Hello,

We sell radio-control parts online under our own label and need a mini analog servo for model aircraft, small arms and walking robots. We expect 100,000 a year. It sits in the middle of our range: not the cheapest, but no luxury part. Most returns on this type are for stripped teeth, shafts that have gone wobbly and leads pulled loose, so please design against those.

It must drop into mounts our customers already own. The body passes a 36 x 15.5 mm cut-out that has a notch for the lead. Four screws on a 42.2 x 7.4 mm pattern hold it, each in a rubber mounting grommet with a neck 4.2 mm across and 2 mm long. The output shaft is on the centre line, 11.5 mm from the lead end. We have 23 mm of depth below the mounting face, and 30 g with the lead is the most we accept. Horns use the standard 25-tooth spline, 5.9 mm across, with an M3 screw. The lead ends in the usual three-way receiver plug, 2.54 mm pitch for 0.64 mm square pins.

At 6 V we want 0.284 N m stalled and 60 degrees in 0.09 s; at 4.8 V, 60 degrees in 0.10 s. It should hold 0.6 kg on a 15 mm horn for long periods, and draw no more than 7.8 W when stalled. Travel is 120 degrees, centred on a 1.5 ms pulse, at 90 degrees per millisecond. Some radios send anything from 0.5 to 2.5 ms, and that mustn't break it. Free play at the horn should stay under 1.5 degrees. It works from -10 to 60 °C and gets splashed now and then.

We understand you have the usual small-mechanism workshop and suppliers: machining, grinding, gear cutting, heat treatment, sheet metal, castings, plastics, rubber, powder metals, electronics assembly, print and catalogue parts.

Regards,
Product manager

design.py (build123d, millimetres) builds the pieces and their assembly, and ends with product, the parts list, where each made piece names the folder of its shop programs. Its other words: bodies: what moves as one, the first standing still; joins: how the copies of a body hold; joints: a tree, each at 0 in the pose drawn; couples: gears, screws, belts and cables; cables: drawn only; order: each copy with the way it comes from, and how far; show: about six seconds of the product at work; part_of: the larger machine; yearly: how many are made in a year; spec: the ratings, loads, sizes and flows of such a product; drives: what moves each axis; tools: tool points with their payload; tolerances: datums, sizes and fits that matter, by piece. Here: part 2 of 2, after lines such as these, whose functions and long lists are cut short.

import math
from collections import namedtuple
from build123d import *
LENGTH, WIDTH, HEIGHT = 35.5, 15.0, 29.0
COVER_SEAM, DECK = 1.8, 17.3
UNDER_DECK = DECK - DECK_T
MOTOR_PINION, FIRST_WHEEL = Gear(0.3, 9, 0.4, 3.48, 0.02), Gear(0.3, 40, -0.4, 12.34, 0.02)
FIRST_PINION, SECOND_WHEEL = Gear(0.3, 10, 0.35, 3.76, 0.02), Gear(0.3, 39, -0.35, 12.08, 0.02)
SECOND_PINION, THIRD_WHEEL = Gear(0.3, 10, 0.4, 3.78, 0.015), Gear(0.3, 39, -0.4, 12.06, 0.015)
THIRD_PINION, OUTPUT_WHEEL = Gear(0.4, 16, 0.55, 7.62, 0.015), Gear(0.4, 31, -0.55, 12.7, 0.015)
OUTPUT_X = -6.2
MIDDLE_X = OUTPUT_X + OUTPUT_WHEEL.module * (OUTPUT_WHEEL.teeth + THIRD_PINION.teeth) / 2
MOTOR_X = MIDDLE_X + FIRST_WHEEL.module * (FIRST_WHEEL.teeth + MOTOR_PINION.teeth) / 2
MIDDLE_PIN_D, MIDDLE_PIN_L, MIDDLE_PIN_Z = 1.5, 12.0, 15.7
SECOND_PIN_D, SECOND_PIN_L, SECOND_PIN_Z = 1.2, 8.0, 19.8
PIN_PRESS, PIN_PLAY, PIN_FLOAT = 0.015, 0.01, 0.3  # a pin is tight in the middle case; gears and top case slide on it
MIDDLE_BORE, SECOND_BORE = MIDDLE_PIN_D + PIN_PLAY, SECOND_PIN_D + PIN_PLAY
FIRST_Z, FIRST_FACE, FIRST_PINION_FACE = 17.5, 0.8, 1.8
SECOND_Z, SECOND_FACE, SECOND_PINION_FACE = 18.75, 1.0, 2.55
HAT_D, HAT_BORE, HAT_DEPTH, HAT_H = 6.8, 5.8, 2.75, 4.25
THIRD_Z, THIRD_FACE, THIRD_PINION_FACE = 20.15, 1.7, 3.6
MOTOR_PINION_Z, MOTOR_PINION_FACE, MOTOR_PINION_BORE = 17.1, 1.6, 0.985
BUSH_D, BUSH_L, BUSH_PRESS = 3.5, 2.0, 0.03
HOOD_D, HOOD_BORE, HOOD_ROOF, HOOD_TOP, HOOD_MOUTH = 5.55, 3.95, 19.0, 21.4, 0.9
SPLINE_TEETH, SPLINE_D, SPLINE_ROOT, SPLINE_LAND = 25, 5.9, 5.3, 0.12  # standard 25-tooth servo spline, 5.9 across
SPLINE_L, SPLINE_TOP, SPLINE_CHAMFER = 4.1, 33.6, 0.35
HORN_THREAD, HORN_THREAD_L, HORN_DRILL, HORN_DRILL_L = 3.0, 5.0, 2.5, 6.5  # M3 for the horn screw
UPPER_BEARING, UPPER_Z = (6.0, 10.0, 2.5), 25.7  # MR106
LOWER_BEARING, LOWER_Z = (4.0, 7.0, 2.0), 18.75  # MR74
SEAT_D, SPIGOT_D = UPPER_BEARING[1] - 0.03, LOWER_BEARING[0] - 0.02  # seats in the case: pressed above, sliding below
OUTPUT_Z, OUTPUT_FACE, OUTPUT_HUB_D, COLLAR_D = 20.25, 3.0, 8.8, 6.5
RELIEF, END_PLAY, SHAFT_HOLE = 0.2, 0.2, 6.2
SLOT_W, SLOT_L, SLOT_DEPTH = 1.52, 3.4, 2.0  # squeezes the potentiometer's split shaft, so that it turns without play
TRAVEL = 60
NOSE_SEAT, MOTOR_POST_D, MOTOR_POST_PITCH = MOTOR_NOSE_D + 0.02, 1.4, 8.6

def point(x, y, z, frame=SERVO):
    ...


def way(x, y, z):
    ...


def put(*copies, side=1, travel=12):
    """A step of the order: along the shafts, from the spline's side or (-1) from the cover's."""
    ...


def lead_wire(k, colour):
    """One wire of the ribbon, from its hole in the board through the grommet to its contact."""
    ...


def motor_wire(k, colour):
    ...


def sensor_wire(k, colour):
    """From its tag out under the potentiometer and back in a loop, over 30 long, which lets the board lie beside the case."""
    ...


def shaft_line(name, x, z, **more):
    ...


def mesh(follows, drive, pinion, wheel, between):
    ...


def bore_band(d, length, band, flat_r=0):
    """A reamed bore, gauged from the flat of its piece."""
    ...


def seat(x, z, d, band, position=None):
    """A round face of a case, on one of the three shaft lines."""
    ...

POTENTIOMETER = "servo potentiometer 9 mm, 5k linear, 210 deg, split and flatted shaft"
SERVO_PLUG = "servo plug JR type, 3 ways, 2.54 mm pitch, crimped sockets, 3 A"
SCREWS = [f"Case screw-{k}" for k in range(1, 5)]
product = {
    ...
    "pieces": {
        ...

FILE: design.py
        "Potentiometer body": {"bought": POTENTIOMETER, "material": "PBT-GF30", "finish": "black plastic", "grams": 0.5},
        "Potentiometer shaft": {"bought": POTENTIOMETER, "material": "acetal (POM)", "finish": "white plastic", "grams": 0.1},
        "Plug housing": {"bought": SERVO_PLUG, "material": "PBT-GF30", "finish": "#2a2a2e plastic", "grams": 0.2},
        "Plug contact": {"bought": SERVO_PLUG, "material": "phosphor bronze", "finish": "gold", "grams": 0.06},
    },
    "bodies": {
        "case": ["Middle case-1"],
        "output": ["Output gear-1", "Upper bearing inner ring-1", "Lower bearing outer ring-1", "Potentiometer shaft-1"],
        "third gear": ["Third gear-1"],
        "second gear": ["Second gear-1"],
        "first gear": ["First gear-1"],
        "motor": ["Motor rotor-1", "Motor pinion-1"],
    },
    # The labels are self-adhesive. The motor sits on its nose and two pegs, over the cover's posts; the adhesive keeps it from buzzing.
    "joins": [
        ["Motor pinion-1", "Motor rotor-1", "press"],
        ["Lower bearing outer ring-1", "Output gear-1", "press"], ["Upper bearing outer ring-1", "Top case-1", "press"],
        ["Middle pin-1", "Middle case-1", "press"], ["Second pin-1", "Middle case-1", "press"], ["Pin bush-1", "Top case-1", "press"],
        ["Motor can-1", "Middle case-1", "glue"], ["Type label-1", "Top case-1", "glue"], ["Round sticker-1", "Middle case-1", "glue"],
    ],
    "joints": [
        shaft_line("output", OUTPUT_X, UPPER_Z, range=[-TRAVEL, TRAVEL]),
        shaft_line("third gear", MIDDLE_X, THIRD_Z + THIRD_PINION_FACE),
        shaft_line("second gear", MOTOR_X, SECOND_Z + HAT_H),
        shaft_line("first gear", MIDDLE_X, FIRST_Z + FIRST_FACE),
        shaft_line("motor", MOTOR_X, UNDER_DECK),
    ],
    "couples": [
        mesh("third gear", "output", THIRD_PINION, OUTPUT_WHEEL, ["Third gear-1", "Output gear-1"]),
        mesh("second gear", "third gear", SECOND_PINION, THIRD_WHEEL, ["Second gear-1", "Third gear-1"]),
        mesh("first gear", "second gear", FIRST_PINION, SECOND_WHEEL, ["First gear-1", "Second gear-1"]),
        mesh("motor", "first gear", MOTOR_PINION, FIRST_WHEEL, ["Motor pinion-1", "First gear-1"]),
    ],
    # The bridge leaves 0.0033 N m of the motor's stall torque: x 131 x 0.68 (grease worn thin) = 0.29 N m, a third of it lasting.
    # It turns 60 degrees within 0.09 s at 6 V and 0.10 s at 4.8 V. The range is that of the command, at 90 degrees a millisecond.
    # Even 0.5 to 2.5 ms (-97 to 88 degrees) ends short of the stops, which stand at 100 degrees each way, within the potentiometer's 105.
    "drives": [{"joint": "output", "by": ["Motor can-1", "Motor rotor-1"], "rated": 0.095, "peak": 0.284, "speed": 667, "brake": False}],
    "tools": [{"on": "Output gear-1", "at": point(OUTPUT_X + SPLINE_D / 2 - 0.3, 0, SPLINE_TOP - 1), "payload_kg": 0.6}],
    # Supply: one rail, 4.8 to 6 V and 1.3 A at stall, from the receiver on the red (plus) and black (ground) wires of the lead.
    # Command: the white wire, to the input gate of U3. Between drive pulses and without a command the motor coasts;
    # there is no holding brake or stop button.
    # Motor: the bridge Q1 to Q4 (4 A), through two wires from J2.
    # Potentiometer: the 2.5 V regulator U1 and the position input of U2, through three wires from RV1.
    "cables": [
        *[lead_wire(k, colour) for k, colour in enumerate(("black", "#e8402e", "white"))],
        *[motor_wire(k, colour) for k, colour in enumerate(("red", "blue"))],
        *[sensor_wire(k, colour) for k, colour in enumerate(("green", "yellow", "red"))],
    ],
    # The lead with its grommet, the motor wires and the potentiometer on its long wires are soldered to the board on the bench.
    # The motor's tags stand in the open mouth of the case, and take their wires once the board is in. The potentiometer comes
    # at mid travel, with its flats along the case, as the slot lies when the lug points to the lead. Teeth and pins are greased;
    # the neutral is trimmed at 1.5 ms before the cover goes on; the plug comes crimped. None of this is a step
    "order": [
        {"put": ["Middle case-1"]},
        {"group": "motor", "steps": [{"put": ["Motor can-1", "Motor rotor-1"]}, put("Motor pinion-1", travel=4)]},
        put("@motor", side=-1, travel=20),
        put("Potentiometer body-1", "Potentiometer shaft-1", side=-1, travel=24),
        put("Potentiometer screw-1", side=-1, travel=18),
        put("Control board-1", side=-1),
        put("Grommet-1", side=-1),
        {"put": ["First gear-1"], "path": [way(-0.85, 0, 0), way(0, 0, 8)]},
        put("Middle pin-1", "Second pin-1"),
        put("Second gear-1"),
        {"group": "output", "steps": [{"put": ["Output gear-1"]}, put("Lower bearing inner ring-1", "Lower bearing outer ring-1", side=-1, travel=4)]},
        put("@output"),
        put("Third gear-1", travel=16),
        {"group": "top", "steps": [{"put": ["Top case-1"]}, put("Pin bush-1", side=-1),
                                   put("Upper bearing inner ring-1", "Upper bearing outer ring-1", side=-1)]},
        put("@top", travel=18),
        put("Bottom cover-1", side=-1),
        put(*SCREWS, side=-1, travel=24),
        put("Type label-1", travel=6),
        {"put": ["Round sticker-1"], "from": way(1, 0, 0), "travel": 10},
        {"put": ["Plug housing-1", "Plug contact-1", "Plug contact-2", "Plug contact-3"], "from": [0, 0, 1], "travel": 20},
    ],
    "show": [{"move": {"output": angle}, "seconds": seconds} for angle, seconds in ((TRAVEL, 1.2), (-TRAVEL, 2), (TRAVEL / 2, 1.5), (0, 1.3))],
    # Every mesh has one gear on the middle pin, so the other seats are gauged from it: each centre distance holds to 0.03.
    # The core pins of the seats are left steel-safe, and dressed to these bands at the first shots.
    "tolerances": {
        "Middle case": {"datums": [[-10, 4, DECK], [MIDDLE_X, 0, DECK - 1], [OUTPUT_X, SPIGOT_D / 2, LOWER_Z + 1]],
                        "features": [seat(MIDDLE_X, DECK - 1, MIDDLE_PIN_D - PIN_PRESS, 0.01),
                                     seat(MOTOR_X, HOOD_TOP - 1, SECOND_PIN_D - PIN_PRESS, 0.01, 0.06),
                                     seat(MOTOR_X, UNDER_DECK + 0.6, NOSE_SEAT, 0.015, 0.06), seat(OUTPUT_X, LOWER_Z + 1, SPIGOT_D, 0.015, 0.06)]},
        "Top case": {"datums": [[0, WIDTH / 2 - 0.6, DECK], [MIDDLE_X, 0, UPPER_Z + 1], [OUTPUT_X, 0, UPPER_Z + 1]],
                     "features": [seat(MOTOR_X, UPPER_Z + 1, SECOND_BORE, 0.01, 0.06), seat(OUTPUT_X, UPPER_Z + 1, SEAT_D, 0.025, 0.06)]},
        "Output gear": {"datums": [[OUTPUT_HUB_D / 2 - 0.4, 0, 0], [0, 0, 1]],
                        "features": [{"at": [0, side * SLOT_W / 2, LOWER_BEARING[2] + RELIEF + 1], "place": 0.025} for side in (1, -1)]},
        "Motor pinion": bore_band(MOTOR_PINION_BORE, MOTOR_PINION_FACE, "H6"), "Pin bush": bore_band(MIDDLE_BORE, BUSH_L, "H7"),
        "First gear": bore_band(MIDDLE_BORE, FIRST_FACE + FIRST_PINION_FACE, "H8"),
        "Second gear": bore_band(SECOND_BORE, HAT_H + SECOND_PINION_FACE, "H8", HAT_D / 2 + 1),
        "Third gear": bore_band(MIDDLE_BORE, THIRD_FACE + THIRD_PINION_FACE, "H8"),
    },
    "spec": {"grams": 27, "volts": 6, "watts": 7.8, "celsius": [-10, 60], "mates": [["Output gear-1", f"M{HORN_THREAD:g}"]],
             "loads": [{"joint": "output", "newton_metres": 0.284}]},
}
